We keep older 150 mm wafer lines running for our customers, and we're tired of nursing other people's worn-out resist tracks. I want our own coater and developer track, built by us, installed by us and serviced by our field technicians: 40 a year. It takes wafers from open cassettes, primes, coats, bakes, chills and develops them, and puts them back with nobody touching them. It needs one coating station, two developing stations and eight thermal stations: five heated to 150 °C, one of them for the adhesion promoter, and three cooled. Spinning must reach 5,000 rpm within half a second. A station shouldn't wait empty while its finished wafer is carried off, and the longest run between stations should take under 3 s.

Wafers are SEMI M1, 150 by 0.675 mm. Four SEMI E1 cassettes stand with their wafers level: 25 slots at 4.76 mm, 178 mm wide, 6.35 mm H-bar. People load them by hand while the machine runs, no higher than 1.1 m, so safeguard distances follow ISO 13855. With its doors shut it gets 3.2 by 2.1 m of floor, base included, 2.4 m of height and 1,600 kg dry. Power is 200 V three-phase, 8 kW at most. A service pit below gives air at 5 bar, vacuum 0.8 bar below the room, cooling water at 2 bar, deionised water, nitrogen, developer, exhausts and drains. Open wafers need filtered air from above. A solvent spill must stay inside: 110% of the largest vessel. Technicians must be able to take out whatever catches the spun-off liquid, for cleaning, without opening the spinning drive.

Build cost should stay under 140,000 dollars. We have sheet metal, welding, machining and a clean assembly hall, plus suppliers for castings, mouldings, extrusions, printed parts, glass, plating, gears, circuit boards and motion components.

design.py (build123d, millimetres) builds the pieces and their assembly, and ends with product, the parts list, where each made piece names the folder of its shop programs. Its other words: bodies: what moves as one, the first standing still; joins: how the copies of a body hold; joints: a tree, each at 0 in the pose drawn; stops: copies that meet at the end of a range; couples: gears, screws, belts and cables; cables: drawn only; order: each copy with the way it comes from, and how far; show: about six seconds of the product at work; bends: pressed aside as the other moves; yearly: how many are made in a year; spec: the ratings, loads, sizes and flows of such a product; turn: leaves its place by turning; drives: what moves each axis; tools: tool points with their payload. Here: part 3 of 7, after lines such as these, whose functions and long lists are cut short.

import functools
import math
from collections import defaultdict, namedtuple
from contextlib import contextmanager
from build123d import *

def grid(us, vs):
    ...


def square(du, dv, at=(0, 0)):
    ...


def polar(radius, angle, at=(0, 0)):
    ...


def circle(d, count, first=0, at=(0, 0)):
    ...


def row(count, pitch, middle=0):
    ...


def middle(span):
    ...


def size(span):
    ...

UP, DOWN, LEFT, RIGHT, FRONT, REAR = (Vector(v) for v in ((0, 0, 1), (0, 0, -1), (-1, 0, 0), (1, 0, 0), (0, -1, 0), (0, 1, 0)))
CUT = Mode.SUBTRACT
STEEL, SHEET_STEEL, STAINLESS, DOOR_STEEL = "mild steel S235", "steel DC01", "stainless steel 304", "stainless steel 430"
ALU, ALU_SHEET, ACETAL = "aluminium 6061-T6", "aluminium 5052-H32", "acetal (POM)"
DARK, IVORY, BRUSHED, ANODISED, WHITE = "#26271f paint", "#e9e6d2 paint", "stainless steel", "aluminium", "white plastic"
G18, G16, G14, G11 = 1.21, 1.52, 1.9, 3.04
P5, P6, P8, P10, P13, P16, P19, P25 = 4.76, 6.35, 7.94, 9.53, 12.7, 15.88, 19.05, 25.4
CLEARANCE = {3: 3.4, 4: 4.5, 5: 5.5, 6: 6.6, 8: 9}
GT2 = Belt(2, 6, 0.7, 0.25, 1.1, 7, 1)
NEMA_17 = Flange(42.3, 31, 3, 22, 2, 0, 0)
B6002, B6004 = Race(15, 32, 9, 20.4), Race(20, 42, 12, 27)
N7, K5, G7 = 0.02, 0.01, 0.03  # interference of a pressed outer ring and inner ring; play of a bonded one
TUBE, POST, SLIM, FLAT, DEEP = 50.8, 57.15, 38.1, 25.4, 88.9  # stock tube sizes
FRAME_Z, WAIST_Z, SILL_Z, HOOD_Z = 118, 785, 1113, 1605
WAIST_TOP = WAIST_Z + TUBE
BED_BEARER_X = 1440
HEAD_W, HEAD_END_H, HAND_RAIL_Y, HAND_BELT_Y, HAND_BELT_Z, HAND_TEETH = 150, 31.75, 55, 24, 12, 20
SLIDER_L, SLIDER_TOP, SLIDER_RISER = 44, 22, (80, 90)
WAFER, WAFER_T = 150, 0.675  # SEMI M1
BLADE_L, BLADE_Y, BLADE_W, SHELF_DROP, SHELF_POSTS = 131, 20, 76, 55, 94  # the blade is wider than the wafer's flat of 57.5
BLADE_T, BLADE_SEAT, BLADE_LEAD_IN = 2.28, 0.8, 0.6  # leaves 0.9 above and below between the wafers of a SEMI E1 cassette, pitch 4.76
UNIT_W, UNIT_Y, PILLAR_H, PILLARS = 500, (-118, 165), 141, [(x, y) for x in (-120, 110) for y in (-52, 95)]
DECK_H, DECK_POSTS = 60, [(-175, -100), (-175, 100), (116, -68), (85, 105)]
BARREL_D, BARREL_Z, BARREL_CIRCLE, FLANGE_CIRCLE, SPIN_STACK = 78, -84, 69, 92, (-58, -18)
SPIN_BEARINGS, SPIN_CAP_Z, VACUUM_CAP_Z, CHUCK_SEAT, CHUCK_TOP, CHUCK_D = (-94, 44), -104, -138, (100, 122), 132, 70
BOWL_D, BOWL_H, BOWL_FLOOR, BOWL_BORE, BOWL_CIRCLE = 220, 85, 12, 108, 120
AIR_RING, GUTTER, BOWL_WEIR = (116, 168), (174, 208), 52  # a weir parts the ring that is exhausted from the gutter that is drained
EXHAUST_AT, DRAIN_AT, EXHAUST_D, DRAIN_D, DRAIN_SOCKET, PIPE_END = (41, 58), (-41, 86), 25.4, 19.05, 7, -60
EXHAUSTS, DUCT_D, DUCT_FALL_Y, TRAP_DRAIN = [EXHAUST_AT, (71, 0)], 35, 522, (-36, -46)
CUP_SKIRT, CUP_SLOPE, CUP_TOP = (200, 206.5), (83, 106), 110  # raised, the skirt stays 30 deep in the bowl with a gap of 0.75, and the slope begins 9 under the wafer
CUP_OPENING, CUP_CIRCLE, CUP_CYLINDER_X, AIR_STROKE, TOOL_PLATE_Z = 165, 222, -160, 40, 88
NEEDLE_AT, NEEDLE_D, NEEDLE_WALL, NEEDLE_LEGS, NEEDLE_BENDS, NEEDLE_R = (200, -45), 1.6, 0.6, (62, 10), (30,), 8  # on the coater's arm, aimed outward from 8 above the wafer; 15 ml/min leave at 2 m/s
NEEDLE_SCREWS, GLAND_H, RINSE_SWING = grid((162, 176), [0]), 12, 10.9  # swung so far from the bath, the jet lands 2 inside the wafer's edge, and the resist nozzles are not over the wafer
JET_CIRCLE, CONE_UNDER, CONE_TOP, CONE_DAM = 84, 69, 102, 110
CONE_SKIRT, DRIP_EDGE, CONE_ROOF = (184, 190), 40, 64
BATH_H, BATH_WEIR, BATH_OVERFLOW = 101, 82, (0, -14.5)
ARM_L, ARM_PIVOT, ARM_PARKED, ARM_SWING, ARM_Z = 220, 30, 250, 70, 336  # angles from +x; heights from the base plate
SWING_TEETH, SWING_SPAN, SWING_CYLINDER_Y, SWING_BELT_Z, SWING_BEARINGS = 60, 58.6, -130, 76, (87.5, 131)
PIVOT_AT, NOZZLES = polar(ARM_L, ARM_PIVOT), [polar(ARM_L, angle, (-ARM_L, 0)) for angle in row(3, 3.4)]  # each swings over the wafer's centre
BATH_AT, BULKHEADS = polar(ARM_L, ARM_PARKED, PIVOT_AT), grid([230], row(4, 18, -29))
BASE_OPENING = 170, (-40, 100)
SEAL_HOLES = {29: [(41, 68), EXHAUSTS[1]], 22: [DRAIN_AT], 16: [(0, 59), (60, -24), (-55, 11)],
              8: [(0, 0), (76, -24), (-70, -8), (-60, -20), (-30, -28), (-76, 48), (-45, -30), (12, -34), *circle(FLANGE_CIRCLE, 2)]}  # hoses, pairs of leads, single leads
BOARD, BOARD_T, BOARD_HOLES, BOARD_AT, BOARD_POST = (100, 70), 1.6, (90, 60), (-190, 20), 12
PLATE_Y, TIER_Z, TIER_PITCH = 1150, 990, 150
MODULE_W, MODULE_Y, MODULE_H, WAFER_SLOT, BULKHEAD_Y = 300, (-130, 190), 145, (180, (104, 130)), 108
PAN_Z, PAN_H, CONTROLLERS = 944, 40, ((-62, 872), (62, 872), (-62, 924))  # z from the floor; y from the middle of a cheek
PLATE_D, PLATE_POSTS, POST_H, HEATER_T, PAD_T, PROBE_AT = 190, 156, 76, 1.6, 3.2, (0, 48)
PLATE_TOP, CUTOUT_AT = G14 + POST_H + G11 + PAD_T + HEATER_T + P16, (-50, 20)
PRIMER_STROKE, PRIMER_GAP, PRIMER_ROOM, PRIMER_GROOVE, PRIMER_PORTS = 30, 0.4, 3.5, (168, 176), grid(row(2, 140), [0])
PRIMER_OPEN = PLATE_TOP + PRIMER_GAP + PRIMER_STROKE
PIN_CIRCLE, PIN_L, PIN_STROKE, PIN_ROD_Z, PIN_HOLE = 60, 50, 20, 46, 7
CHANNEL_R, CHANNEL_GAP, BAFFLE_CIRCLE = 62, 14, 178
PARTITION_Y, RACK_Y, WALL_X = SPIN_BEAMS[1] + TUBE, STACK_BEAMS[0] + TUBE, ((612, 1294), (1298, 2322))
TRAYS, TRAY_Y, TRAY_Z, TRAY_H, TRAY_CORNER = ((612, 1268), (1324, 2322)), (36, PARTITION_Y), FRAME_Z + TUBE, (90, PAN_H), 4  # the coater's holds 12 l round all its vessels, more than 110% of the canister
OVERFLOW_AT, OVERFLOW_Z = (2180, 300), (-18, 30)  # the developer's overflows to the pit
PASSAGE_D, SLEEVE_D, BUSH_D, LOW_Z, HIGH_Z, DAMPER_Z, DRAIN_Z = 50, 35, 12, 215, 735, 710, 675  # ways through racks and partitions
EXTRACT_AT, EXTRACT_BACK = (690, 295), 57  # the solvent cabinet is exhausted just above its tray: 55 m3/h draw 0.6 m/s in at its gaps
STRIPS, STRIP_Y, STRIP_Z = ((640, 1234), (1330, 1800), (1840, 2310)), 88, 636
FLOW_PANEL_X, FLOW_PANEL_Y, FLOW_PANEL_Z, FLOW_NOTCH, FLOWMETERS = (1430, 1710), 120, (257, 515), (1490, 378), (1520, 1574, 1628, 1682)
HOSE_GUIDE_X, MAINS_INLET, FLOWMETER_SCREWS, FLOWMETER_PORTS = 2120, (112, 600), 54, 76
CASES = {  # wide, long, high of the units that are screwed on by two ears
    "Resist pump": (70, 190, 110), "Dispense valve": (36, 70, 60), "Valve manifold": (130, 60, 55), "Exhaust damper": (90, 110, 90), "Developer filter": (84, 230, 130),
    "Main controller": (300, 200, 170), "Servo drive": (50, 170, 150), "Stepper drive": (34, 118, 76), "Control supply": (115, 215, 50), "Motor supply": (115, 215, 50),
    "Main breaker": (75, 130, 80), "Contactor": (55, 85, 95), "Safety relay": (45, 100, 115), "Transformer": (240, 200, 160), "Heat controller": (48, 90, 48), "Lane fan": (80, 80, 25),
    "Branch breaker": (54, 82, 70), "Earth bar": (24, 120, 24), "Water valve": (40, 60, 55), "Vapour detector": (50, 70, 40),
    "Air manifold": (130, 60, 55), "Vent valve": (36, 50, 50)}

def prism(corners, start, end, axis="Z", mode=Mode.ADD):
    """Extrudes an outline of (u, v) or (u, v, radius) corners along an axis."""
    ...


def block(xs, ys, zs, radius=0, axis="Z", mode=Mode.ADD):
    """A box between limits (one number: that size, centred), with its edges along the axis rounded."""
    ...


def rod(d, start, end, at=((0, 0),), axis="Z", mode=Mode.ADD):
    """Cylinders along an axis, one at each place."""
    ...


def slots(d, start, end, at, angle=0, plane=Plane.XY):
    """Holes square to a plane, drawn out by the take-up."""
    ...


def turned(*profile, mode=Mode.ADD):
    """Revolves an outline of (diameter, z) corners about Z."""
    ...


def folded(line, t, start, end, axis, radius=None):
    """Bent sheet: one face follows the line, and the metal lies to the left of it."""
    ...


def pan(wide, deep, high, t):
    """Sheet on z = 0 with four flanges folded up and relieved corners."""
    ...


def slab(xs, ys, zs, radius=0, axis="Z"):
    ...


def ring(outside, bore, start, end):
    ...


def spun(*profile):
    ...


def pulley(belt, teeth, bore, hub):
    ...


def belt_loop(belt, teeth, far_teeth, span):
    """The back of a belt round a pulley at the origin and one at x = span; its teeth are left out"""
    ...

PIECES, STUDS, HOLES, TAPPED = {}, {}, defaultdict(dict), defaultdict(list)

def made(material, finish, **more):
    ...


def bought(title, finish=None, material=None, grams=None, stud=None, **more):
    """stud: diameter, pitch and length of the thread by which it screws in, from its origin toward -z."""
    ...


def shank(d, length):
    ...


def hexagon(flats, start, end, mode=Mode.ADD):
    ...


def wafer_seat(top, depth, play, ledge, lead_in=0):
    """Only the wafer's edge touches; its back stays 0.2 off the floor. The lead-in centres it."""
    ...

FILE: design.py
@made(ALU, ANODISED)
def make_wafer_blade():
    root, half, far = -BLADE_L - SLIDER_L / 2, BLADE_W / 2, -SLIDER_RISER[1] - BLADE_Y
    with BuildPart() as p:
        prism([(82, half, 6), (root, half, 18), (root, far, 2), (root + SLIDER_L, far, 2), (root + SLIDER_L, -half, 12), (82, -half, 6)], 0, BLADE_T)
        wafer_seat(BLADE_T, BLADE_SEAT, 1, 4, BLADE_LEAD_IN)
        rod(8, 0, BLADE_T, circle(PIN_CIRCLE, 3), mode=CUT)
    return p.part


@made(ALU, ANODISED)
def make_pin_shelf():
    return slab(40, SHELF_POSTS + 16, (-P5, 0), 5)


def standoff(d, high, stud=6):
    with BuildPart() as p:
        rod(d, -stud, 0)
        hexagon(d + 3, 0, high)
    return p.part


@bought("stainless standoff M4, male and female, 55 long", BRUSHED, "stainless steel", 17, stud=(4, 0.7, 6))
def make_shelf_post():
    return standoff(4, SHELF_DROP)


@bought("reflective sensor with a narrow beam, for wafers and cassettes, barrel M5 x 0.5, range 70, 24 V", "nickel", "stainless steel", 3, stud=(5, 0.5, 12))
def make_presence_sensor():
    return standoff(5, 2.5, 12)


# ---- Spin units ----
SPIN_MOTOR = "frameless servo motor 60 x 40, bore 26, 200 V 500 W, 0.8 N m, peak 2.4 N m, 6000 rpm"
SPIN_ENCODER = "hollow-shaft incremental encoder kit, bore 12, 2048 lines"
GUIDED_CYLINDER = "guided air cylinder, bore 20, stroke 40, 5 bar, with reed switches and speed valves"


@made(STEEL, "nickel")
def make_spin_base():
    with BuildPart() as p:
        block(UNIT_W, UNIT_Y, (0, P8), 6)
        block(*BASE_OPENING, (0, P8), 20, mode=CUT)  # drain, exhaust and leads
        rod(8, 0, P8, BULKHEADS, mode=CUT)
    return p.part


@made("rubber EPDM", "black rubber")
def make_lead_seal():
    wide, (front, rear) = BASE_OPENING
    with BuildPart() as p:  # shuts the opening in the coater's base plate round its hoses and leads
        block(wide + 24, (front - 12, rear + 12), (0, 3), 20)
        for d, places in SEAL_HOLES.items():
            rod(d, 0, 3, places, mode=CUT)
    return p.part


@made(STAINLESS, BRUSHED)
def make_spin_pillar():
    return spun((0, 0), (P19, 0), (P19, PILLAR_H), (0, PILLAR_H))


@made(ALU, ANODISED)
def make_motor_plate():
    with BuildPart() as p:
        block((-190, 125), 230, (-P13, 0), 8)
        for d, at in ((BARREL_D, (0, 0)), (DRAIN_D + 3, DRAIN_AT), *((EXHAUST_D + 3, at) for at in EXHAUSTS)):
            rod(round(d), -P13, 0, [at], mode=CUT)
    return p.part


@made(ALU, ANODISED)
def make_spindle_nose():
    seat = SPIN_BEARINGS[1]
    return spun((44, -4), (59, -4), (59.98, -3.5), (59.98, 0), (104, 0), (104, 9), (102, 10), (56, 10), (56, 61), (54, 62), (21, 62), (21, seat + 13), (36, seat + 13), (36, seat + B6004.wide),
                (B6004.outside + G7, seat + B6004.wide), (B6004.outside + G7, seat - 1), (44, seat - 3))  # the outer ring slips up to the shoulder, with retaining compound


@made(ALU, "black anodised aluminium")
def make_spindle_barrel():
    return spun((61, BARREL_Z), (BARREL_D - 1, BARREL_Z), (BARREL_D - 1, -15), (BARREL_D - 0.05, -13), (BARREL_D - 0.05, 0), (61, 0), (60.05, -0.5), (60.05, SPIN_STACK[0]), (57, SPIN_STACK[0]),
                (57, BARREL_Z + 6), (60.05, BARREL_Z + 6), (60.05, BARREL_Z + 0.5))


@made(ALU, ANODISED)
def make_spindle_cap():
    floor = SPIN_BEARINGS[0] - 1
    return spun((34, SPIN_CAP_Z - 2), (49, SPIN_CAP_Z - 2), (49.96, SPIN_CAP_Z - 1.5), (49.96, SPIN_CAP_Z), (BARREL_D - 1, SPIN_CAP_Z), (BARREL_D - 1, BARREL_Z), (59.98, BARREL_Z), (59.98, BARREL_Z + 3.5),
                (59, BARREL_Z + 4), (43, BARREL_Z + 4), (B6004.outside, BARREL_Z + 3.5), (B6004.outside, floor), (34, floor))


@made(ALU, ANODISED)
def make_vacuum_cap():
    return spun((0, VACUUM_CAP_Z), (BARREL_D - 2, VACUUM_CAP_Z), (BARREL_D - 1, VACUUM_CAP_Z + 0.5), (BARREL_D - 1, SPIN_CAP_Z), (50, SPIN_CAP_Z), (50, -119), (23, -119), (22, -119.5), (22, -125), (16, -125), (16, -130), (0, -130))


@made(STAINLESS, BRUSHED)
def make_spindle_shaft():
    (low, high), (seat, top), journal = SPIN_BEARINGS, CHUCK_SEAT, B6004.bore + K5
    with BuildPart() as p:  # from hollow bar: the chuck's vacuum passes through it
        turned((6, -127), (11, -127), (12, -126), (12, low - 2), (19, low - 2), (journal, low - 1), (journal, low + B6004.wide), (25, low + B6004.wide), (25.95, low + 13), (25.95, SPIN_STACK[1]), (28.575, SPIN_STACK[1]),
               (28.575, high - 3), (25, high - 3), (25, high), (journal, high), (journal, 72), (19, 73), (19, seat), (13.97, seat), (13.97, top - 3.3), (13.4, top - 3), (10, top - 3), (10, top), (6, top))
        block((6, 8), 14, (seat + 6, top), mode=CUT)
    return p.part


@bought("BEARING 6004")
def make_bearing_6004_inner_ring():
    return ring(B6004.split, B6004.bore, 0, B6004.wide)


@bought("BEARING 6004")
def make_bearing_6004_outer_ring():
    return ring(B6004.outside, B6004.split + 0.1, 0, B6004.wide)


@bought("bearing preload wave washer 41 x 34, free height 2.5", "blackened steel", "spring steel", flexible=True)
def make_preload_washer():
    return ring(41.5, 35, -1, 0.04)  # drawn flat, as fitted


@bought(SPIN_MOTOR, "copper", "laminated steel and copper", 520)
def make_spindle_stator():
    with BuildPart() as p:
        rod(60, *SPIN_STACK)
        rod(55, SPIN_STACK[0] - 8, SPIN_STACK[1] + 8)
        Hole(18.6)
    return p.part


@bought(SPIN_MOTOR, "nickel", "steel ring with neodymium magnets", 150)
def make_spindle_rotor():
    return ring(36, 26, *SPIN_STACK)


@bought(SPIN_ENCODER, "green plastic", "FR4", 16)
def make_spindle_encoder():
    return ring(49.9, 31, -119, -109)


@bought(SPIN_ENCODER, "steel", "aluminium", 10)
def make_spindle_encoder_disc():
    return ring(30, 12.04, -117, -110)


@bought("PTFE lip seal 12 x 22 x 6, vacuum, 10000 rpm", "black plastic", "PTFE", 3)
def make_vacuum_seal():
    return spun((11.94, -125), (22.08, -125), (22.08, -119), (18, -119), (18, -123.5), (11.94, -123.5))  # lip and rim as fitted; free they are 11 and 22.2


@bought("ORING 10x2.5", "black rubber", "rubber FKM")
def make_chuck_seal():
    with BuildPart() as p:  # squeezed to 2 between the shaft's spigot and the chuck, above the set screw
        Torus(6.25, 1.25)
    return p.part


def cone_fitting():
    """Its nose fills the port, and seals on the 118 degree cone at the bottom; its shoulder stays 1 clear."""
    return spun((3, -17.6), (4.8, -17.06), (4.8, -12), (6, -12), (6, 1), (10, 1), (10, 12), (8, 14), (3, 14))


@bought("PFA tube fitting, M6 thread with cone seal, tube 6.35", WHITE, "PTFE", stud=(6, 1, 12))
def make_liquid_fitting():
    return cone_fitting()


@bought("PFA tube fitting, M6 thread with cone seal, tube 3", WHITE, "PTFE", stud=(6, 1, 12))
def make_rinse_fitting():
    return cone_fitting()


@bought("compression union from a tube of 3 to a capillary of 1.6, M5 thread", BRUSHED, "stainless steel", stud=(5, 0.8, 5))
def make_needle_gland():
    with BuildPart() as p:
        add(standoff(5, GLAND_H, 5))
        Hole(NEEDLE_D / 2 - 0.02)
    return p.part


def union(d):
    """The pipe goes in at the top, the hose at the bottom."""
    return spun((d - 0.04, -20), (d + 12, -20), (d + 12, -6), (d + 8, -6), (d + 8, 6), (d + 12, 6), (d + 12, 20), (d - 0.04, 20))


@bought("PP compression union for tube 25.4", WHITE, "PP")
def make_exhaust_union():
    return union(EXHAUST_D)


@bought("PP compression union for tube 19.05, with a side port for 6.35", WHITE, "PP")
def make_drain_union():
    return union(DRAIN_D)


@bought("stainless push-in tube fitting, FKM seal, M5 thread with captive gasket, tube 6", BRUSHED, "stainless steel", 7, stud=(5, 0.8, 4))
def make_tube_fitting():
    with BuildPart() as p:
        rod(5, -4, 0)
        hexagon(10, 0, 12)
        rod(9, 12, 16)
        Hole(1.3)
    return p.part


@made(ACETAL, WHITE)
def make_slinger():
    return spun((19.95, 63), (59, 63), (59, 57), (64, 57), (64, 65), (36, 66), (36, 72), (19.95, 72))


@made(ACETAL, "#c9b890 plastic")
def make_vacuum_chuck():
    seat, top = CHUCK_SEAT
    with BuildPart() as p:
        turned((15, seat), (32, seat), (32, top), (CHUCK_D, CHUCK_TOP - 4), (CHUCK_D, CHUCK_TOP), (4, CHUCK_TOP), (4, top + 0.5), (14, top + 0.5), (14, seat + 0.5))
        with BuildSketch(Plane.XY.offset(CHUCK_TOP)):  # two rings and a cross spread the vacuum
            for radius in (29, 16):
                Circle(radius + 1.5)
                Circle(radius - 1.5, mode=CUT)
            Rectangle(58, 3)
            Rectangle(3, 58)
        extrude(amount=-0.6, mode=CUT)
    return p.part


@made("PP", WHITE)
def make_drain_bowl():
    with BuildPart() as p:
        turned((BOWL_BORE, 0), (BOWL_D, 0), (BOWL_D, BOWL_H), (GUTTER[1], BOWL_H), (GUTTER[1], BOWL_FLOOR), (GUTTER[0], BOWL_FLOOR), (GUTTER[0], BOWL_WEIR), (AIR_RING[1], BOWL_WEIR),
               (AIR_RING[1], BOWL_FLOOR), (AIR_RING[0], BOWL_FLOOR), (AIR_RING[0], CONE_UNDER), (BOWL_BORE, CONE_UNDER))
        rod(EXHAUST_D + 0.1, 0, BOWL_FLOOR, EXHAUSTS, mode=CUT)
    return p.part


@made("PP", WHITE)
def make_exhaust_pipe():
    return ring(EXHAUST_D, EXHAUST_D - 4, PIPE_END, BOWL_FLOOR)  # behind the weir; mist that settles there runs on to the trap


@made("PP", WHITE)
def make_drain_pipe():
    return ring(DRAIN_D, DRAIN_D - 4, PIPE_END, DRAIN_SOCKET)


@made("PP", WHITE)
def make_inner_cone():
    """A dam stands round the chuck's hub; from there the top falls to a skirt, whose edge drips into the gutter 7 outside the weir and 12 under its crest."""
    (inside, outside), seat = CONE_SKIRT, AIR_RING[0] + 0.4
    return spun((seat, CONE_UNDER), (seat, CONE_ROOF + 1), (seat + 2, CONE_ROOF), (inside, CONE_ROOF), (inside, DRIP_EDGE + 4), (outside - 2, DRIP_EDGE), (outside, DRIP_EDGE), (outside, 74),
                (124, 98), (JET_CIRCLE + 12, CONE_TOP), (JET_CIRCLE - 12, CONE_TOP), (44, CONE_TOP + 3), (44, CONE_DAM), (36, CONE_DAM), (36, 98), (48, 76), (48, CONE_UNDER))


@bought("PTFE back-rinse jet, M5 thread", WHITE, "PTFE", stud=(5, 0.8, 6))
def make_back_rinse_jet():
    return spun((1, -6), (5, -6), (5, 0), (9, 0), (9, 3), (3, 6), (1, 6))


@made("PP", WHITE)
def make_splash_cup():
    seat = TOOL_PLATE_Z + P5
    inside, outside = CUP_SKIRT
    return spun((inside, 15), (outside - 2, 15), (outside, 16), (outside, seat), (234, seat), (234, seat + 5), (208, seat + 5), (CUP_OPENING + 8, CUP_TOP), (CUP_OPENING, CUP_TOP),
                (CUP_OPENING, CUP_SLOPE[1]), (inside, CUP_SLOPE[0]))


@made(STAINLESS, BRUSHED)
def make_cup_yoke():
    with BuildPart() as p:
        rod(236, 0, P5)
        block((CUP_CYLINDER_X - 16, -90), 82, (0, P5), 5)
        rod(CUP_SKIRT[1] + 1.5, 0, P5, mode=CUT)  # the cup is centred on the bowl before its screws are tightened
    return p.part


@made(STAINLESS, BRUSHED)
def make_needle_holder():
    (x, y), near, far = NEEDLE_AT, NEEDLE_SCREWS[0][0] - 8, NEEDLE_SCREWS[1][0] + 8
    with BuildPart() as p:  # about the arm's pivot
        prism([(near, 8, 3), (near, -8, 10), (x - 10, y - 8, 5), (x + 8, y - 8, 5), (x + 8, y + 10, 5), (far, -14, 8), (far, 8, 3)], 0, P5)
    return p.part


@made(STAINLESS, BRUSHED)
def make_edge_rinse_needle():
    with BuildPart() as p:
        with BuildLine(Plane.XZ) as way:
            leg = Line((0, 0), (0, NEEDLE_LEGS[0]))
            for angle, length in zip(NEEDLE_BENDS, NEEDLE_LEGS[1:]):
                bend = JernArc(leg @ 1, leg % 1, NEEDLE_R, -angle)
                leg = Line(bend @ 1, bend @ 1 + (bend % 1) * length)
        with BuildSketch():
            Circle(NEEDLE_D / 2)
            Circle(NEEDLE_D / 2 - NEEDLE_WALL, mode=CUT)
        sweep(path=way.line)
    return p.part


@bought(GUIDED_CYLINDER, ANODISED, "aluminium", 480)
def make_guided_cylinder():
    with BuildPart() as p:
        block(36, 83, (0, TOOL_PLATE_Z - 12), 3)
        rod(20, 16, 26 + AIR_STROKE, mode=CUT)
        rod(10.06, 4, TOOL_PLATE_Z, [(0, -27), (0, 27)], mode=CUT)
        rod(10.06, 20, TOOL_PLATE_Z, mode=CUT)
    return p.part


@bought(GUIDED_CYLINDER, "bright steel", "steel", 260)
def make_guided_cylinder_rod():
    with BuildPart() as p:
        block(30, 81, (TOOL_PLATE_Z - 10, TOOL_PLATE_Z), 3)
        rod(10, 5, TOOL_PLATE_Z - 10, [(0, -27), (0, 27)])
        rod(10, 16, TOOL_PLATE_Z - 10)
        rod(19.9, 16, 26)
    return p.part


@bought("stainless standoff M4, male and female, 60 long", BRUSHED, "stainless steel", 19, stud=(4, 0.7, 6))
def make_deck_post():
    return standoff(4, DECK_H)


@made(STAINLESS, BRUSHED)
def make_perforated_deck():
    solid = [((0, 0), BOWL_D / 2 + 14), (PIVOT_AT, 24), (BATH_AT, 30), *((at, 15) for at in DECK_POSTS + BULKHEADS), *(((CUP_CYLINDER_X, y), 38) for y in (-26, 0, 26))]
    with BuildPart() as p:
        block(UNIT_W, (UNIT_Y[0], 150), (0, G16), 4)
        rod(BOWL_D + 3, 0, G16, mode=CUT)
        rod(24, 0, G16, [PIVOT_AT], mode=CUT)
        rod(BUSH_D, 0, G16, BULKHEADS, mode=CUT)
        block((CUP_CYLINDER_X - 20, CUP_CYLINDER_X + 20), 87, (0, G16), 3, mode=CUT)
        rod(9, 0, G16, [at for at in grid(row(20, 24), row(11, 24, 16)) if all(math.dist(at, c) > r for c, r in solid)], mode=CUT)
    return p.part


@made(ALU, ANODISED)
def make_swing_base():
    with BuildPart() as p:  # about the arm's pivot
        block(58, (SWING_CYLINDER_Y - 41, 29), (0, P10), 6)
        rod(40, 0, P10, mode=CUT)
        slots(NEMA_17.pilot + 0.2, 0, P10, [(0, -SWING_SPAN)], 90)
        slots(CLEARANCE[NEMA_17.thread], 0, P10, square(NEMA_17.holes, NEMA_17.holes, (0, -SWING_SPAN)), 90)
    return p.part


@made(ALU, ANODISED)
def make_swing_housing():
    (low, high), seat, d = SWING_BEARINGS, TOOL_PLATE_Z + P10, B6002.outside - N7
    return spun((d + 1, low), (39, low), (39.96, low + 0.5), (39.96, seat), (57, seat), (57, seat + 6), (39, seat + 6), (39, high + 9), (d + 1, high + 9), (d, high + 8.5), (d, high), (28, high),
                (28, low + 9), (d, low + 9), (d, low + 0.5))


@made(STAINLESS, BRUSHED)
def make_nozzle_post():
    low, high = SWING_BEARINGS
    with BuildPart() as p:
        turned((0, 71), (9, 71), (9.98, 71.5), (9.98, low + 0.2), (14, low + 0.2), (14.97, low + 0.7), (14.97, high + 9), (P19, high + 9), (P19, ARM_Z), (13.97, ARM_Z), (13.97, ARM_Z + 15), (13, ARM_Z + 15.5), (0, ARM_Z + 15.5))
        block((4.5, 6), 10, (71, low - 1), mode=CUT)
        block((6, 8), 14, (ARM_Z + 2, ARM_Z + 16), mode=CUT)
    return p.part


@bought("toothed pulley GT2, 60 teeth, bore 10, hub 20, for 6 mm belt", ANODISED, "aluminium 6061", 30)
def make_swing_pulley():
    return pulley(GT2, SWING_TEETH, 10, 20)


@bought("timing belt GT2, 6 wide, 200 long", "black rubber", "rubber", 1.5, flexible=True)
def make_swing_belt():
    return belt_loop(GT2, SWING_TEETH, HAND_TEETH, SWING_SPAN)

@made(ALU, ANODISED)
def make_nozzle_arm():
    with BuildPart() as p:
        prism([(-15, -15, 5), (20, -15, 20), (50, -8, 20), (ARM_L - 10, -8, 2), (ARM_L - 10, 8, 2), (50, 8, 20), (20, 15, 20), (-15, 15, 5)], 0, P16)
        rod(14, 0, P16, mode=CUT)
    return p.part


@made(ACETAL, WHITE)
def make_nozzle_block():
    with BuildPart() as p:
        block((-36, 20), 42, (-P19, 0), 4)  # parked, it is the lid of the bath
        rod(8, -P19, 0, NOZZLES, mode=CUT)
    return p.part


@made("PTFE", WHITE)
def make_nozzle():
    return spun((1.5, -30), (4.5, -30), (7.9, -21), (7.9, 0), (12, 0), (12, 14), (3, 14), (3, -18), (1.5, -18))


@made("PTFE", WHITE)
def make_parking_bath():
    """The well is fed from below and stands full to its weir, 9 under the parked tips; what spills over is drained."""
    return spun((3, 0), (44, 0), (44, BATH_H), (38, BATH_H), (38, BATH_WEIR), (13, BATH_WEIR), (13, 30), (3, 30))


@made("FR4", "green plastic")
def make_unit_board():
    return slab(*BOARD, (0, BOARD_T))


@bought("brass standoff M3, male and female, 12 long", "nickel", "brass", 2.7, stud=(3, 0.5, 4))
def make_board_post():
    return standoff(3, BOARD_POST, 4)


# ---- Thermal modules ----
PIN_CYLINDER = "non-rotating air cylinder, bore 16, stroke 20, 5 bar, double acting, for 150 C, FKM seals, with reed switches and speed valves"
COVER_CYLINDER = "non-rotating air cylinder, bore 16, stroke 30, 5 bar, double acting, for 150 C, FKM seals, with reed switches and speed valves"


@made(STAINLESS, BRUSHED)
def make_module_tray():
    with BuildPart() as p:
        with Locations((0, middle(MODULE_Y))):
            pan(MODULE_W, size(MODULE_Y), MODULE_H, G14)
        block(WAFER_SLOT[0], (MODULE_Y[0], MODULE_Y[0] + G14), WAFER_SLOT[1], 4, "Y", CUT)
        rod(8, 0, G14, [(100, 60)], mode=CUT)  # a leak drains to the pan
    return p.part


@made(STAINLESS, BRUSHED)
def make_drip_pan():
    with BuildPart() as p:  # keeps the cooling water off the racks below
        pan(MODULE_W, size(MODULE_Y), PAN_H, G14)
    return p.part


def lid_sheet():
    front, rear = MODULE_Y[0] + G14, MODULE_Y[1] - G14
    folded([(rear, -14), (rear, 0), (front, 0), (front, -14)], G16, 2.5 - MODULE_W / 2, MODULE_W / 2 - 2.5, "X")


@made(STAINLESS, BRUSHED)
def make_module_lid():
    with BuildPart() as p:
        lid_sheet()
    return p.part


@made(STAINLESS, BRUSHED)
def make_primer_lid():
    with BuildPart() as p:
        lid_sheet()
        rod(20, -G16, 0, [(0, 0)] + PRIMER_PORTS, mode=CUT)
    return p.part


@made(ALU, ANODISED)
def make_primer_bridge():
    with BuildPart() as p:
        block(38, (MODULE_Y[0] + 8, MODULE_Y[1] - 8), (0, P10), 4)
        rod(12, 0, P10, mode=CUT)
    return p.part


@made(ALU, ANODISED)
def make_primer_cover():
    with BuildPart() as p:  # shuts the wafer in on its plate
        rod(PLATE_D, 0, P10)
        rod(PRIMER_GROOVE[1], 0, 2.5, mode=CUT)
        rod(PRIMER_GROOVE[0], 0, 2.5)
        rod(WAFER + 10, 0, PRIMER_ROOM, mode=CUT)
    return p.part


@bought("FKM face lip seal 168 x 176 x 4", "black rubber", "rubber FKM", 11)
def make_primer_seal():
    inner, outer = PRIMER_GROOVE
    return spun((inner + 0.1, 2.5), (outer - 0.1, 2.5), (outer - 0.1, 0.5), (inner + 3, 0.5), (outer, -1), (outer - 1, -1.3), (inner + 0.1, 0.2))


@bought("stainless weld-on elbow for hose 19", BRUSHED, STAINLESS, 100)
def make_fume_elbow():
    with BuildPart() as p:
        rod(19.6, -G14, 0)
        block(24, 24, (0, 32), 3)
        rod(16, 0, 40, [(0, 20)], "X")
        rod(16, -G14, 29, mode=CUT)
        rod(14, 0, 40, [(0, 20)], "X", CUT)
    return p.part


@bought(COVER_CYLINDER, ANODISED, "aluminium", 90)
def make_cover_cylinder():
    with BuildPart() as p:
        block(29, 29, (0, 22 + PRIMER_STROKE), 3)
        rod(16, 10, 16 + PRIMER_STROKE, mode=CUT)
        hexagon(7.06, 0, 12, CUT)
    return p.part


@bought(COVER_CYLINDER, BRUSHED, "stainless steel", 26)
def make_cover_cylinder_rod():
    with BuildPart() as p:
        rod(15.9, 10 + PRIMER_STROKE, 16 + PRIMER_STROKE)
        hexagon(7, PRIMER_OPEN - MODULE_H, 10 + PRIMER_STROKE)
    return p.part


@made(STAINLESS, BRUSHED)
def make_heat_shield():
    with BuildPart() as p:
        folded([(0, 96), (0, 0), (20, 0)], G16, 8 - MODULE_W / 2, MODULE_W / 2 - 8, "X")
    return p.part


@bought(PIN_CYLINDER, ANODISED, "aluminium", 75)
def make_pin_cylinder():
    with BuildPart() as p:
        block(29, 29, (0, PIN_ROD_Z - 4), 3)
        rod(16, 6, 12 + PIN_STROKE, mode=CUT)
        hexagon(7.06, 10, PIN_ROD_Z, CUT)
    return p.part


@bought(PIN_CYLINDER, BRUSHED, "stainless steel", 18)
def make_pin_cylinder_rod():
    with BuildPart() as p:
        rod(15.9, 6, 12)
        hexagon(7, 12, PIN_ROD_Z)
    return p.part


@made(ALU, ANODISED)
def make_pin_carrier():
    with BuildPart() as p:
        rod(PIN_CIRCLE + 10, P6 - P8, P6)
        block(14, 7.15, (P6 - P8, 0), 2.5, mode=CUT)  # clocks it on the rod's flats
    return p.part


@bought("ground alumina pin 3 x 50", WHITE, "ceramic", 1.4)
def make_lift_pin():
    return spun((0, 0), (2.4, 0), (3, 0.6), (3, PIN_L - 1.5), (1, PIN_L), (0, PIN_L))


def plate_disc(d, thickness):
    rod(d, 0, thickness)
    rod(PIN_HOLE, 0, thickness, circle(PIN_CIRCLE, 3), mode=CUT)


def heater_layer(d, thickness):
    plate_disc(d, thickness)
    rod(20, 0, thickness, [CUTOUT_AT], mode=CUT)  # the cut-out seats on the hot plate itself


@made(ALU, "black anodised aluminium")
def make_hot_plate():
    with BuildPart() as p:
        plate_disc(PLATE_D, P16)
        wafer_seat(P16, 0.5, 2, 2)
    return p.part


@bought("mica foil heater 180, 200 V 500 W", "#b9a070 plastic", "mica", 90)
def make_foil_heater():
    with BuildPart() as p:
        heater_layer(PLATE_D - 10, HEATER_T)
    return p.part


@bought("rigid mica board 3.2, free of fibres, cut to the heater, edges sealed, 500 C", "#c8c0a8 plastic", "mica", 170)
def make_insulation_pad():
    with BuildPart() as p:
        heater_layer(PLATE_D - 10, PAD_T)
    return p.part


@made(STAINLESS, BRUSHED)
def make_heater_backing_plate():
    with BuildPart() as p:
        heater_layer(PLATE_D, G11)
    return p.part


WATER_PORTS = [polar(CHANNEL_R, 90 + side * CHANNEL_GAP) for side in (-1, 1)]


@made(ALU, ANODISED)
def make_cool_plate():
    with BuildPart() as p:
        plate_disc(PLATE_D, P16)
        wafer_seat(P16, 0.5, 2, 2)
        with BuildSketch():  # water channel
            SlotArc(Edge.make_three_point_arc(WATER_PORTS[0], (0, -CHANNEL_R), WATER_PORTS[1]), 12)
        extrude(amount=6, mode=CUT)
    return p.part


@made(ALU, ANODISED)
def make_cool_plate_cover():
    with BuildPart() as p:
        plate_disc(PLATE_D, P8)
    return p.part


@bought("stainless standoff M4, male 14 and female, 76 long", BRUSHED, "stainless steel", 25, stud=(4, 0.7, 14))
def make_plate_post():
    return standoff(4, POST_H, 14)


@bought("Pt100 screw-in probe M4", BRUSHED, "stainless steel", 4, stud=(4, 0.7, 14))
def make_plate_probe():
    return standoff(4, 8, 14)


@bought("thermal cut-out 280 C, 250 V 10 A, stud M4", WHITE, "ceramic", 8, stud=(4, 0.7, 6))
def make_thermal_cutout():
    return spun(*shank(4, 6), (16, 0), (16, 16), (0, 16))


@made("PTFE", WHITE)
def make_lid_rim():
    with BuildPart() as p:
        rod(PLATE_D, 0, P6)
        rod(2 * BAFFLE_CIRCLE - PLATE_D, 0, P6, mode=CUT)
        block(50, (0, PLATE_D), (3, P6), mode=CUT)  # fumes leave toward the exhaust
    return p.part


@made(STAINLESS, BRUSHED)
def make_lid_baffle():
    with BuildPart() as p:
        rod(PLATE_D, 0, G16)
        rod(5, 0, G16, [(0, 0)] + circle(44, 6) + circle(88, 12) + circle(132, 12), mode=CUT)
    return p.part


@made(STAINLESS, BRUSHED)
def make_stack_cheek():
    with BuildPart() as p:
        folded([(0, TIER_Z + 3 * TIER_PITCH - WAIST_TOP), (0, 0), (36, 0)], G11, -size(MODULE_Y) / 2, size(MODULE_Y) / 2, "Y")
    return p.part


@made(STAINLESS, BRUSHED)
def make_module_runner():
    return slab((-16, 0), size(MODULE_Y) - 20, (-G11, 0))


# ---- Chemical cabinet and racks ----
def drip_tray(span, high):
    with BuildPart() as p:
        pan(size(span), size(TRAY_Y), high, G14)
    return p.part


def wall(span):
    with BuildPart() as p:
        block(span, (0, G11), (FRAME_Z + TUBE / 4, WAIST_TOP - 2), 3, "Y")
        if span[0] < BED_BEARER_X < span[1]:
            block((BED_BEARER_X - 10, BED_BEARER_X + TUBE + 10), (0, G11), (FRAME_Z, TRAY_Z + 10), 4, "Y", CUT)
    return p.part


def strip(span):
    with BuildPart() as p:
        folded([(85, 0), (0, 0), (0, STRIP_Z - WAIST_Z), (-28, STRIP_Z - WAIST_Z)], G14, 0, size(span), "X")
    return p.part


@made(STAINLESS, BRUSHED)
def make_coater_tray():
    return drip_tray(TRAYS[0], TRAY_H[0])


@made(STAINLESS, BRUSHED)
def make_tray_corner():
    return slab(TRAY_CORNER, TRAY_CORNER, (0, TRAY_H[0]))  # seal-welded into the relief


@made(STAINLESS, BRUSHED)
def make_developer_tray():
    return drip_tray(TRAYS[1], TRAY_H[1])


@made(STAINLESS, BRUSHED)
def make_overflow_pipe():
    return ring(DRAIN_D, DRAIN_D - 3, *OVERFLOW_Z)


@made(STAINLESS, BRUSHED)
def make_pan_corner():
    return slab(TRAY_CORNER, TRAY_CORNER, (0, TRAY_H[1]))


@made(SHEET_STEEL, DARK)
def make_coater_partition():
    return wall(WALL_X[0])


@made(SHEET_STEEL, DARK)
def make_developer_partition():
    return wall(WALL_X[1])


@made(SHEET_STEEL, "zinc steel")
def make_power_rack():
    return wall(WALL_X[0])


@made(SHEET_STEEL, "zinc steel")
def make_drive_rack():
    return wall(WALL_X[1])


@made(STAINLESS, BRUSHED)
def make_solvent_strip():
    return strip(STRIPS[0])


@made(STAINLESS, BRUSHED)
def make_regulator_strip():
    return strip(STRIPS[1])


@made(STAINLESS, BRUSHED)
def make_valve_strip():
    return strip(STRIPS[2])


@made(STAINLESS, BRUSHED)
def make_flowmeter_panel():
    (left, right), (low, high), floor = FLOW_PANEL_X, FLOW_PANEL_Z, TRAY_Z + G14
    with BuildPart() as p:
        folded([(0, high), (0, floor), (50, floor)], G14, FLOW_NOTCH[0], right, "X")
        block((left, right), (0, G14), (FLOW_NOTCH[1], high))
        block((FLOW_NOTCH[0] + 18, right - 18), (0, G14), (floor + 28, low), 4, "Y", CUT)  # hoses pass between its legs
    return p.part


@made(STAINLESS, BRUSHED)
def make_hose_guide():
    with BuildPart() as p:
        folded([(0, 30), (0, 0), (60, 0)], G11, -22, 22, "X")
        prism([(-22, 30), (22, 30), (22, 430, 2), (12, 430, 2)], 0, G11, "Y")
    return p.part


def flowmeter():
    with BuildPart() as p:
        with GridLocations(0, 66, 1, 2):
            block(20, 22, (0, 22), 3)
        rod(8, -14, 0, grid([0], row(2, FLOWMETER_PORTS)))
        rod(14, -30, 30, [(0, 12)], "Y")
    return p.part


@bought("variable-area flowmeter 0.1 to 1 l/min, borosilicate tube, PTFE ends, FFKM seals, panel mount, rear ports", "#6d7060 plastic", "PTFE", 65)
def make_flowmeter():
    return flowmeter()


@bought("variable-area flowmeter 5 to 50 ml/min, borosilicate tube, PTFE ends, FFKM seals, panel mount, rear ports", "#6d7060 plastic", "PTFE", 65)
def make_solvent_flowmeter():
    return flowmeter()


def regulator():
    return spun(*shank(16, 30), (24, 0), (24, 6), (34, 8), (32, 28), (0, 29))


def gauge():
    return spun(*shank(10, 14), (42, 0), (42, 22), (38, 22), (38, 20), (0, 20))


def throttle():
    return spun(*shank(8, 16), (14, 0), (14, 5), (7, 5), (7, 12), (13, 12), (13, 19), (0, 19))


@bought("cartridge pressure regulator with knob, M16 x 1", "black plastic", "PA6", 40, stud=(16, 1, 30))
def make_regulator():
    return regulator()


@bought("liquid pressure regulator with knob, wetted parts PTFE, M16 x 1", "black plastic", "PTFE", 60, stud=(16, 1, 30))
def make_liquid_regulator():
    return regulator()


@bought("dial gauge 40, 0 to 0.4 MPa, rear stem M10 x 1", "#e4e4d4 plastic", "steel", 60, stud=(10, 1, 14))
def make_pressure_gauge():
    return gauge()


@bought("dial gauge 40 with PTFE diaphragm isolator, 0 to 0.4 MPa, rear stem M10 x 1", "#e4e4d4 plastic", "PTFE", 70, stud=(10, 1, 14))
def make_liquid_gauge():
    return gauge()


@bought("panel speed control valve, M8 x 0.75", "#45473c plastic", "brass", 14, stud=(8, 0.75, 16))
def make_speed_valve():
    return throttle()


@bought("panel needle valve, wetted parts PFA and PTFE, M8 x 0.75", "#45473c plastic", "PTFE", 6, stud=(8, 0.75, 16))
def make_needle_valve():
    return throttle()


@bought("resist bottle 1 l, brown glass, with a screw cap for the dip tube and a check vent", "#4a2a10 plastic", "glass", 520, prop=True)
def make_resist_bottle():
    return spun((0, 0), (100, 0), (100, 150), (40, 190), (40, 202), (46, 202), (46, 223), (6.4, 223), (6.4, 220), (32, 220), (32, 188), (93, 147), (93, 4), (0, 4))


@bought("stainless bubbler 1 l for adhesion promoter, with relief valve", BRUSHED, "stainless steel", 900)
def make_primer_bubbler():
    return spun((0, 0), (100, 0), (100, 170), (10, 170), (10, 167), (97, 167), (97, 2), (0, 2))


@bought("optical leak sensor, weighted, lies in the tray, 24 V", "black plastic", "PP", 40)
def make_leak_sensor():
    return spun((0, 0), (40, 0), (40, 10), (30, 16), (0, 16))


@bought("stainless pressure canister 10 l, 0.5 MPa, with relief valve and float switch", BRUSHED, "stainless steel", 4600)
def make_canister():
    return spun((0, 0), (200, 0), (200, 290), (160, 320), (90, 328), (90, 340), (10, 340), (10, 326), (158, 318), (196, 289), (196, 2), (0, 2))


@bought("waste tank 8 l, black HDPE, with float switch and a screw cap for two drains and a vent", "black plastic", "HDPE", 700)
def make_waste_tank():
    with BuildPart() as p:
        block(140, 220, (0, 300), 20)
        rod(50, 300, 325)
        block(134, 214, (3, 297), 17, mode=CUT)
        rod(58, 308, 329)
        rod(44, 297, 325, mode=CUT)
        rod(19.2, 325, 329, mode=CUT)
        rod(6.2, 325, 329, [(0, 16), (-16, 0)], mode=CUT)
    return p.part


@bought("stainless exhaust elbow 50 with flange and flow switch, 55 m3/h", BRUSHED, "stainless steel", 600)
def make_cabinet_exhaust():
    with BuildPart() as p:  # its pipe goes down to the solvent exhaust in the pit
        block(90, 60, (0, 2), 3)
        block(60, 60, (2, EXTRACT_BACK + 30), 3)
        rod(50, 0, 250, [(0, EXTRACT_BACK)], "Y")
        block(58, 58, (0, EXTRACT_BACK + 29), 2, mode=CUT)
        rod(48, 0, 250, [(0, EXTRACT_BACK)], "Y", CUT)
    return p.part


@bought("cable gland M32 x 1.5, cable 11 to 21 mm", "black plastic", "PA6", 30, stud=(32, 1.5, 11))
def make_mains_gland():
    with BuildPart() as p:
        rod(32, -11, 0)
        hexagon(36, 0, 30)
        Hole(9.1)
    return p.part


def grommet(d, bore, t):
    return spun((bore, 3), (d + 4, 3), (d + 4, 0), (d, 0), (d, -t), (d + 2, -t), (d, -t - 3), (bore, -t - 3))


@bought("open grommet for a hole of 50, sheet to 3 mm", "black rubber", "rubber EPDM", 8)
def make_grommet():
    return grommet(PASSAGE_D, 42, G11)


@bought("open grommet for a hole of 35, sheet to 2 mm", "black rubber", "silicone", 4)
def make_medium_grommet():
    return grommet(SLEEVE_D, 28, G14)


@bought("open grommet for a hole of 12, sheet to 2 mm", "black rubber", "rubber EPDM", 1)
def make_small_grommet():
    return grommet(BUSH_D, 8.2, G14)


def eared_case(name):
    """A unit on its mounting plate, with a row of terminals or ports on its face"""
    wide, long, high = CASES[name]
    with BuildPart() as p:
        block(wide, long + 28, (0, 2))
        block(wide, long, (2, high - 8), 2)
        block(0.5 * wide, (-0.45 * long, -0.2 * long), (high - 8, high))
        with Locations(*grid([0], row(3, 0.1 * long, 0.25 * long))):
            block(0.7 * wide, 0.03 * long, (high - 10, high), mode=CUT)
    return p.part


@bought("developer pump with filter housing, PFA, air driven", "#c9cbb8 plastic", "PP", 1300)
def make_developer_filter():
    wide, long, high = CASES["Developer filter"]
    with BuildPart() as p:
        block(wide, long + 28, (0, 2))
        block(wide, (long / 2 - 45, long / 2), (2, high), 4)
        rod(wide - 8, 20 - long / 2, long / 2 - 45, [(0, high - wide / 2)], "Y")
        rod(22, -long / 2, 20 - long / 2, [(0, high - wide / 2)], "Y")
    return p.part


@bought("lane exhaust fan 80, 24 V 3 W, with finger guard", "black plastic", "PBT", 90)
def make_lane_fan():
    wide, long, high = CASES["Lane fan"]
    with BuildPart() as p:
        block(wide, long + 28, (0, 2))
        block(wide, long, (2, high), 5)
        rod(wide - 5, 0, high, mode=CUT)
        rod(32, 3, high)
        with PolarLocations(0, 3, 0, 180):
            block(wide - 3, 4, (high - 3, high))
    return p.part


@bought("bellows resist pump 10 ml, PTFE, air driven, with filter", WHITE, "PTFE", 2200)
def make_resist_pump():
    return eared_case("Resist pump")


@bought("air-operated shut-off and suck-back valve, PFA", WHITE, "PTFE", 200)
def make_dispense_valve():
    return eared_case("Dispense valve")


@bought("manifold of six 5/2 solenoid valves, spring return, one normally open with a check valve and a supply of its own for vacuum, 24 V 1 W each", "#45473c plastic", "aluminium", 600)
def make_valve_manifold():
    return eared_case("Valve manifold")


@bought("manifold of six 5/2 solenoid valves, all for air, spring return, one common supply, 24 V 1 W each", "#45473c plastic", "aluminium", 600)
def make_air_manifold():
    return eared_case("Air manifold")


@bought("3/2 solenoid gas valve, stainless, FFKM seals, encapsulated coil 24 V 4 W; its spring shuts the inlet and vents the outlet", BRUSHED, "stainless steel", 250)
def make_vent_valve():
    return eared_case("Vent valve")


@bought("exhaust damper with drained mist trap and flow switch, PP, two inlets 25, outlet 35", "#45473c plastic", "PP", 450)
def make_exhaust_damper():
    return eared_case("Exhaust damper")


@bought("industrial motion controller with RS-485 and I/O, 24 V 60 W", "grey paint", "steel", 7000)
def make_main_controller():
    return eared_case("Main controller")


@bought("servo drive 200 V 750 W, 12 A peak, safe torque off, dynamic brake", "black plastic", "aluminium", 1200)
def make_servo_drive():
    return eared_case("Servo drive")


@bought("closed-loop stepper drive 48 V 4 A, safe torque off", "black plastic", "aluminium", 290)
def make_stepper_drive():
    return eared_case("Stepper drive")


@bought("switching supply, 200 V in, 24 V 14 A out", ANODISED, "aluminium", 900)
def make_control_supply():
    return eared_case("Control supply")


@bought("switching supply, 200 V in, 48 V 12 A out", ANODISED, "aluminium", 1100)
def make_motor_supply():
    return eared_case("Motor supply")


@bought("earth leakage breaker, three poles, 30 A", "grey plastic", "PA6", 800)
def make_main_breaker():
    return eared_case("Main breaker")


@bought("miniature circuit breaker, three poles, 10 A", "grey plastic", "PA6", 350)
def make_branch_breaker():
    return eared_case("Branch breaker")


@bought("protective earth bar, 20 ways", "brass", "brass", 220)
def make_earth_bar():
    return eared_case("Earth bar")


@bought("contactor, three poles, 32 A, mirror contact, coil 24 V", "grey plastic", "PA6", 500)
def make_contactor():
    return eared_case("Contactor")


@bought("two-channel safety relay 24 V, inputs for stop buttons, guard switches and light curtains, three timed outputs", "#f0c020 plastic", "PA6", 350)
def make_safety_relay():
    return eared_case("Safety relay")


@bought("three-phase isolating transformer 200 V 3 kVA for the drives", "grey paint", "laminated steel", 32000)
def make_transformer():
    return eared_case("Transformer")


@bought("water solenoid valve, normally closed, with a check valve for the return, 24 V 5 W", BRUSHED, "stainless steel", 400)
def make_water_valve():
    return eared_case("Water valve")


@bought("solvent vapour and heat detector, intrinsically safe, 24 V", "grey plastic", "PBT", 150)
def make_vapour_detector():
    return eared_case("Vapour detector")


@bought("PID controller with solid state relay, 200 V 5 A, RS-485", "black plastic", "PC", 160)
def make_heat_controller():
    return eared_case("Heat controller")


# ---- Assembly: where each copy goes, what moves with it, what holds it, and from which side it comes ----
PLACES, WHERE, ENTRIES, EARTHS, BODIES = defaultdict(list), {}, {}, {}, defaultdict(list, frame=[])
ORDER, JOINS, JOINTS, STOPS, COUPLES, DRIVES, TOOLS, CABLES = ([] for _ in range(8))
now = {"place": Location(), "body": "frame", "steps": ORDER}


@contextmanager
def within(place=Location(), body=None, steps=None):
    """What follows is placed in these coordinates, and belongs to this body."""
    before = dict(now)
    now.update(place=now["place"] * place, body=body or now["body"], steps=now["steps"] if steps is None else steps)
    yield
    now.update(before)


def spot(at):
    return [round(v, 3) for v in (now["place"] * Pos(Vector(*at))).position]


def heading(way):
    return [round(v, 6) for v in (now["place"] * Pos(way)).position - now["place"].position]


def facing(at, way, x=None):
    return Location(Plane(Vector(at), x_dir=x or (REAR if abs(way.X) > 0.99 else RIGHT if abs(way.X) < 0.01 else UP.cross(way)), z_dir=way))


def step(names, way):
    """way: the side that they come from (times the distance, if it isn't 60), or a list of moves from their place outward."""
    now["steps"].append({"put": names, **({"path": [heading(move) for move in way]} if isinstance(way, list) else {"from": heading(way.normalized()), "travel": round(way.length) if way.length > 2 else 60})})


@contextmanager
def bench(name, way=UP):
    """What follows is built aside, and goes in as one."""
    steps = []
    with within(steps=steps):
        yield
    now["steps"].append({"group": name, "steps": steps})
    step(["@" + name], way)


def new_copy(name, place, body=None):
    PLACES[name].append(now["place"] * (place if isinstance(place, Location) else Pos(place)))
    copy = f"{name}-{len(PLACES[name])}"
    WHERE[copy] = PLACES[name][-1]
    BODIES[body or now["body"]].append(copy)
    return copy


def put(name, place=Location(), way=UP, body=None, **joins):
    copy = new_copy(name, place, body)
    step([copy], way)
    ENTRIES[copy] = now["steps"], now["steps"][-1], [{"put": [copy]}]
    JOINS.extend([copy, other, kind] for kind, others in joins.items() for other in ([others] if isinstance(others, str) else others))
    return copy


def put_first(name, place, way, host):
    """A clinch nut or stud, pressed into its sheet before that goes in."""
    (steps, entry, own), title = ENTRIES[host], host.lower().replace("-", " ") + " with inserts"
    if len(own) == 1:
        steps.insert(steps.index(entry), {"group": title, "steps": own})
        entry["put"] = ["@" + title]
    copy = new_copy(name, place)
    if own[-1].get("from") != heading(way):
        own.append({"put": [], "from": heading(way), "travel": 12})
    own[-1]["put"].append(copy)
    JOINS.append([copy, host, "press"])


def put_unit(place, way, *parts):
    """The parts of one bought unit: names, or (name, body) for those that move."""
    copies = [new_copy(part, place) if isinstance(part, str) else new_copy(part[0], place * part[2] if part[2:] else place, part[1]) for part in parts]
    step(copies, way)
    return copies


def hole(copy, at, way, d, depth, pitch=0):
    """A hole in the copy's piece, entered at a point from the given side; with a pitch it is tapped."""
    local = WHERE[copy].inverse() * now["place"]
    start = (local * Pos(at)).position
    inward = (local * Pos(at - way)).position - start
    start, inward = Vector([round(v, 6) for v in start]), Vector([round(v, 9) for v in inward])
    holes, key = HOLES[copy.rpartition("-")[0]], tuple(round(v + 1e-4, 2) for v in (*start, *inward, d))
    holes[key] = (start, inward, d, max(depth, holes[key][3]) if key in holes else depth, pitch)


def on_face(way, level, places):
    """Points on the face that looks toward way, at that coordinate."""
    return [Vector((level, u, v) if way.X else (u, level, v) if way.Y else (u, v, level)) for u, v in places]
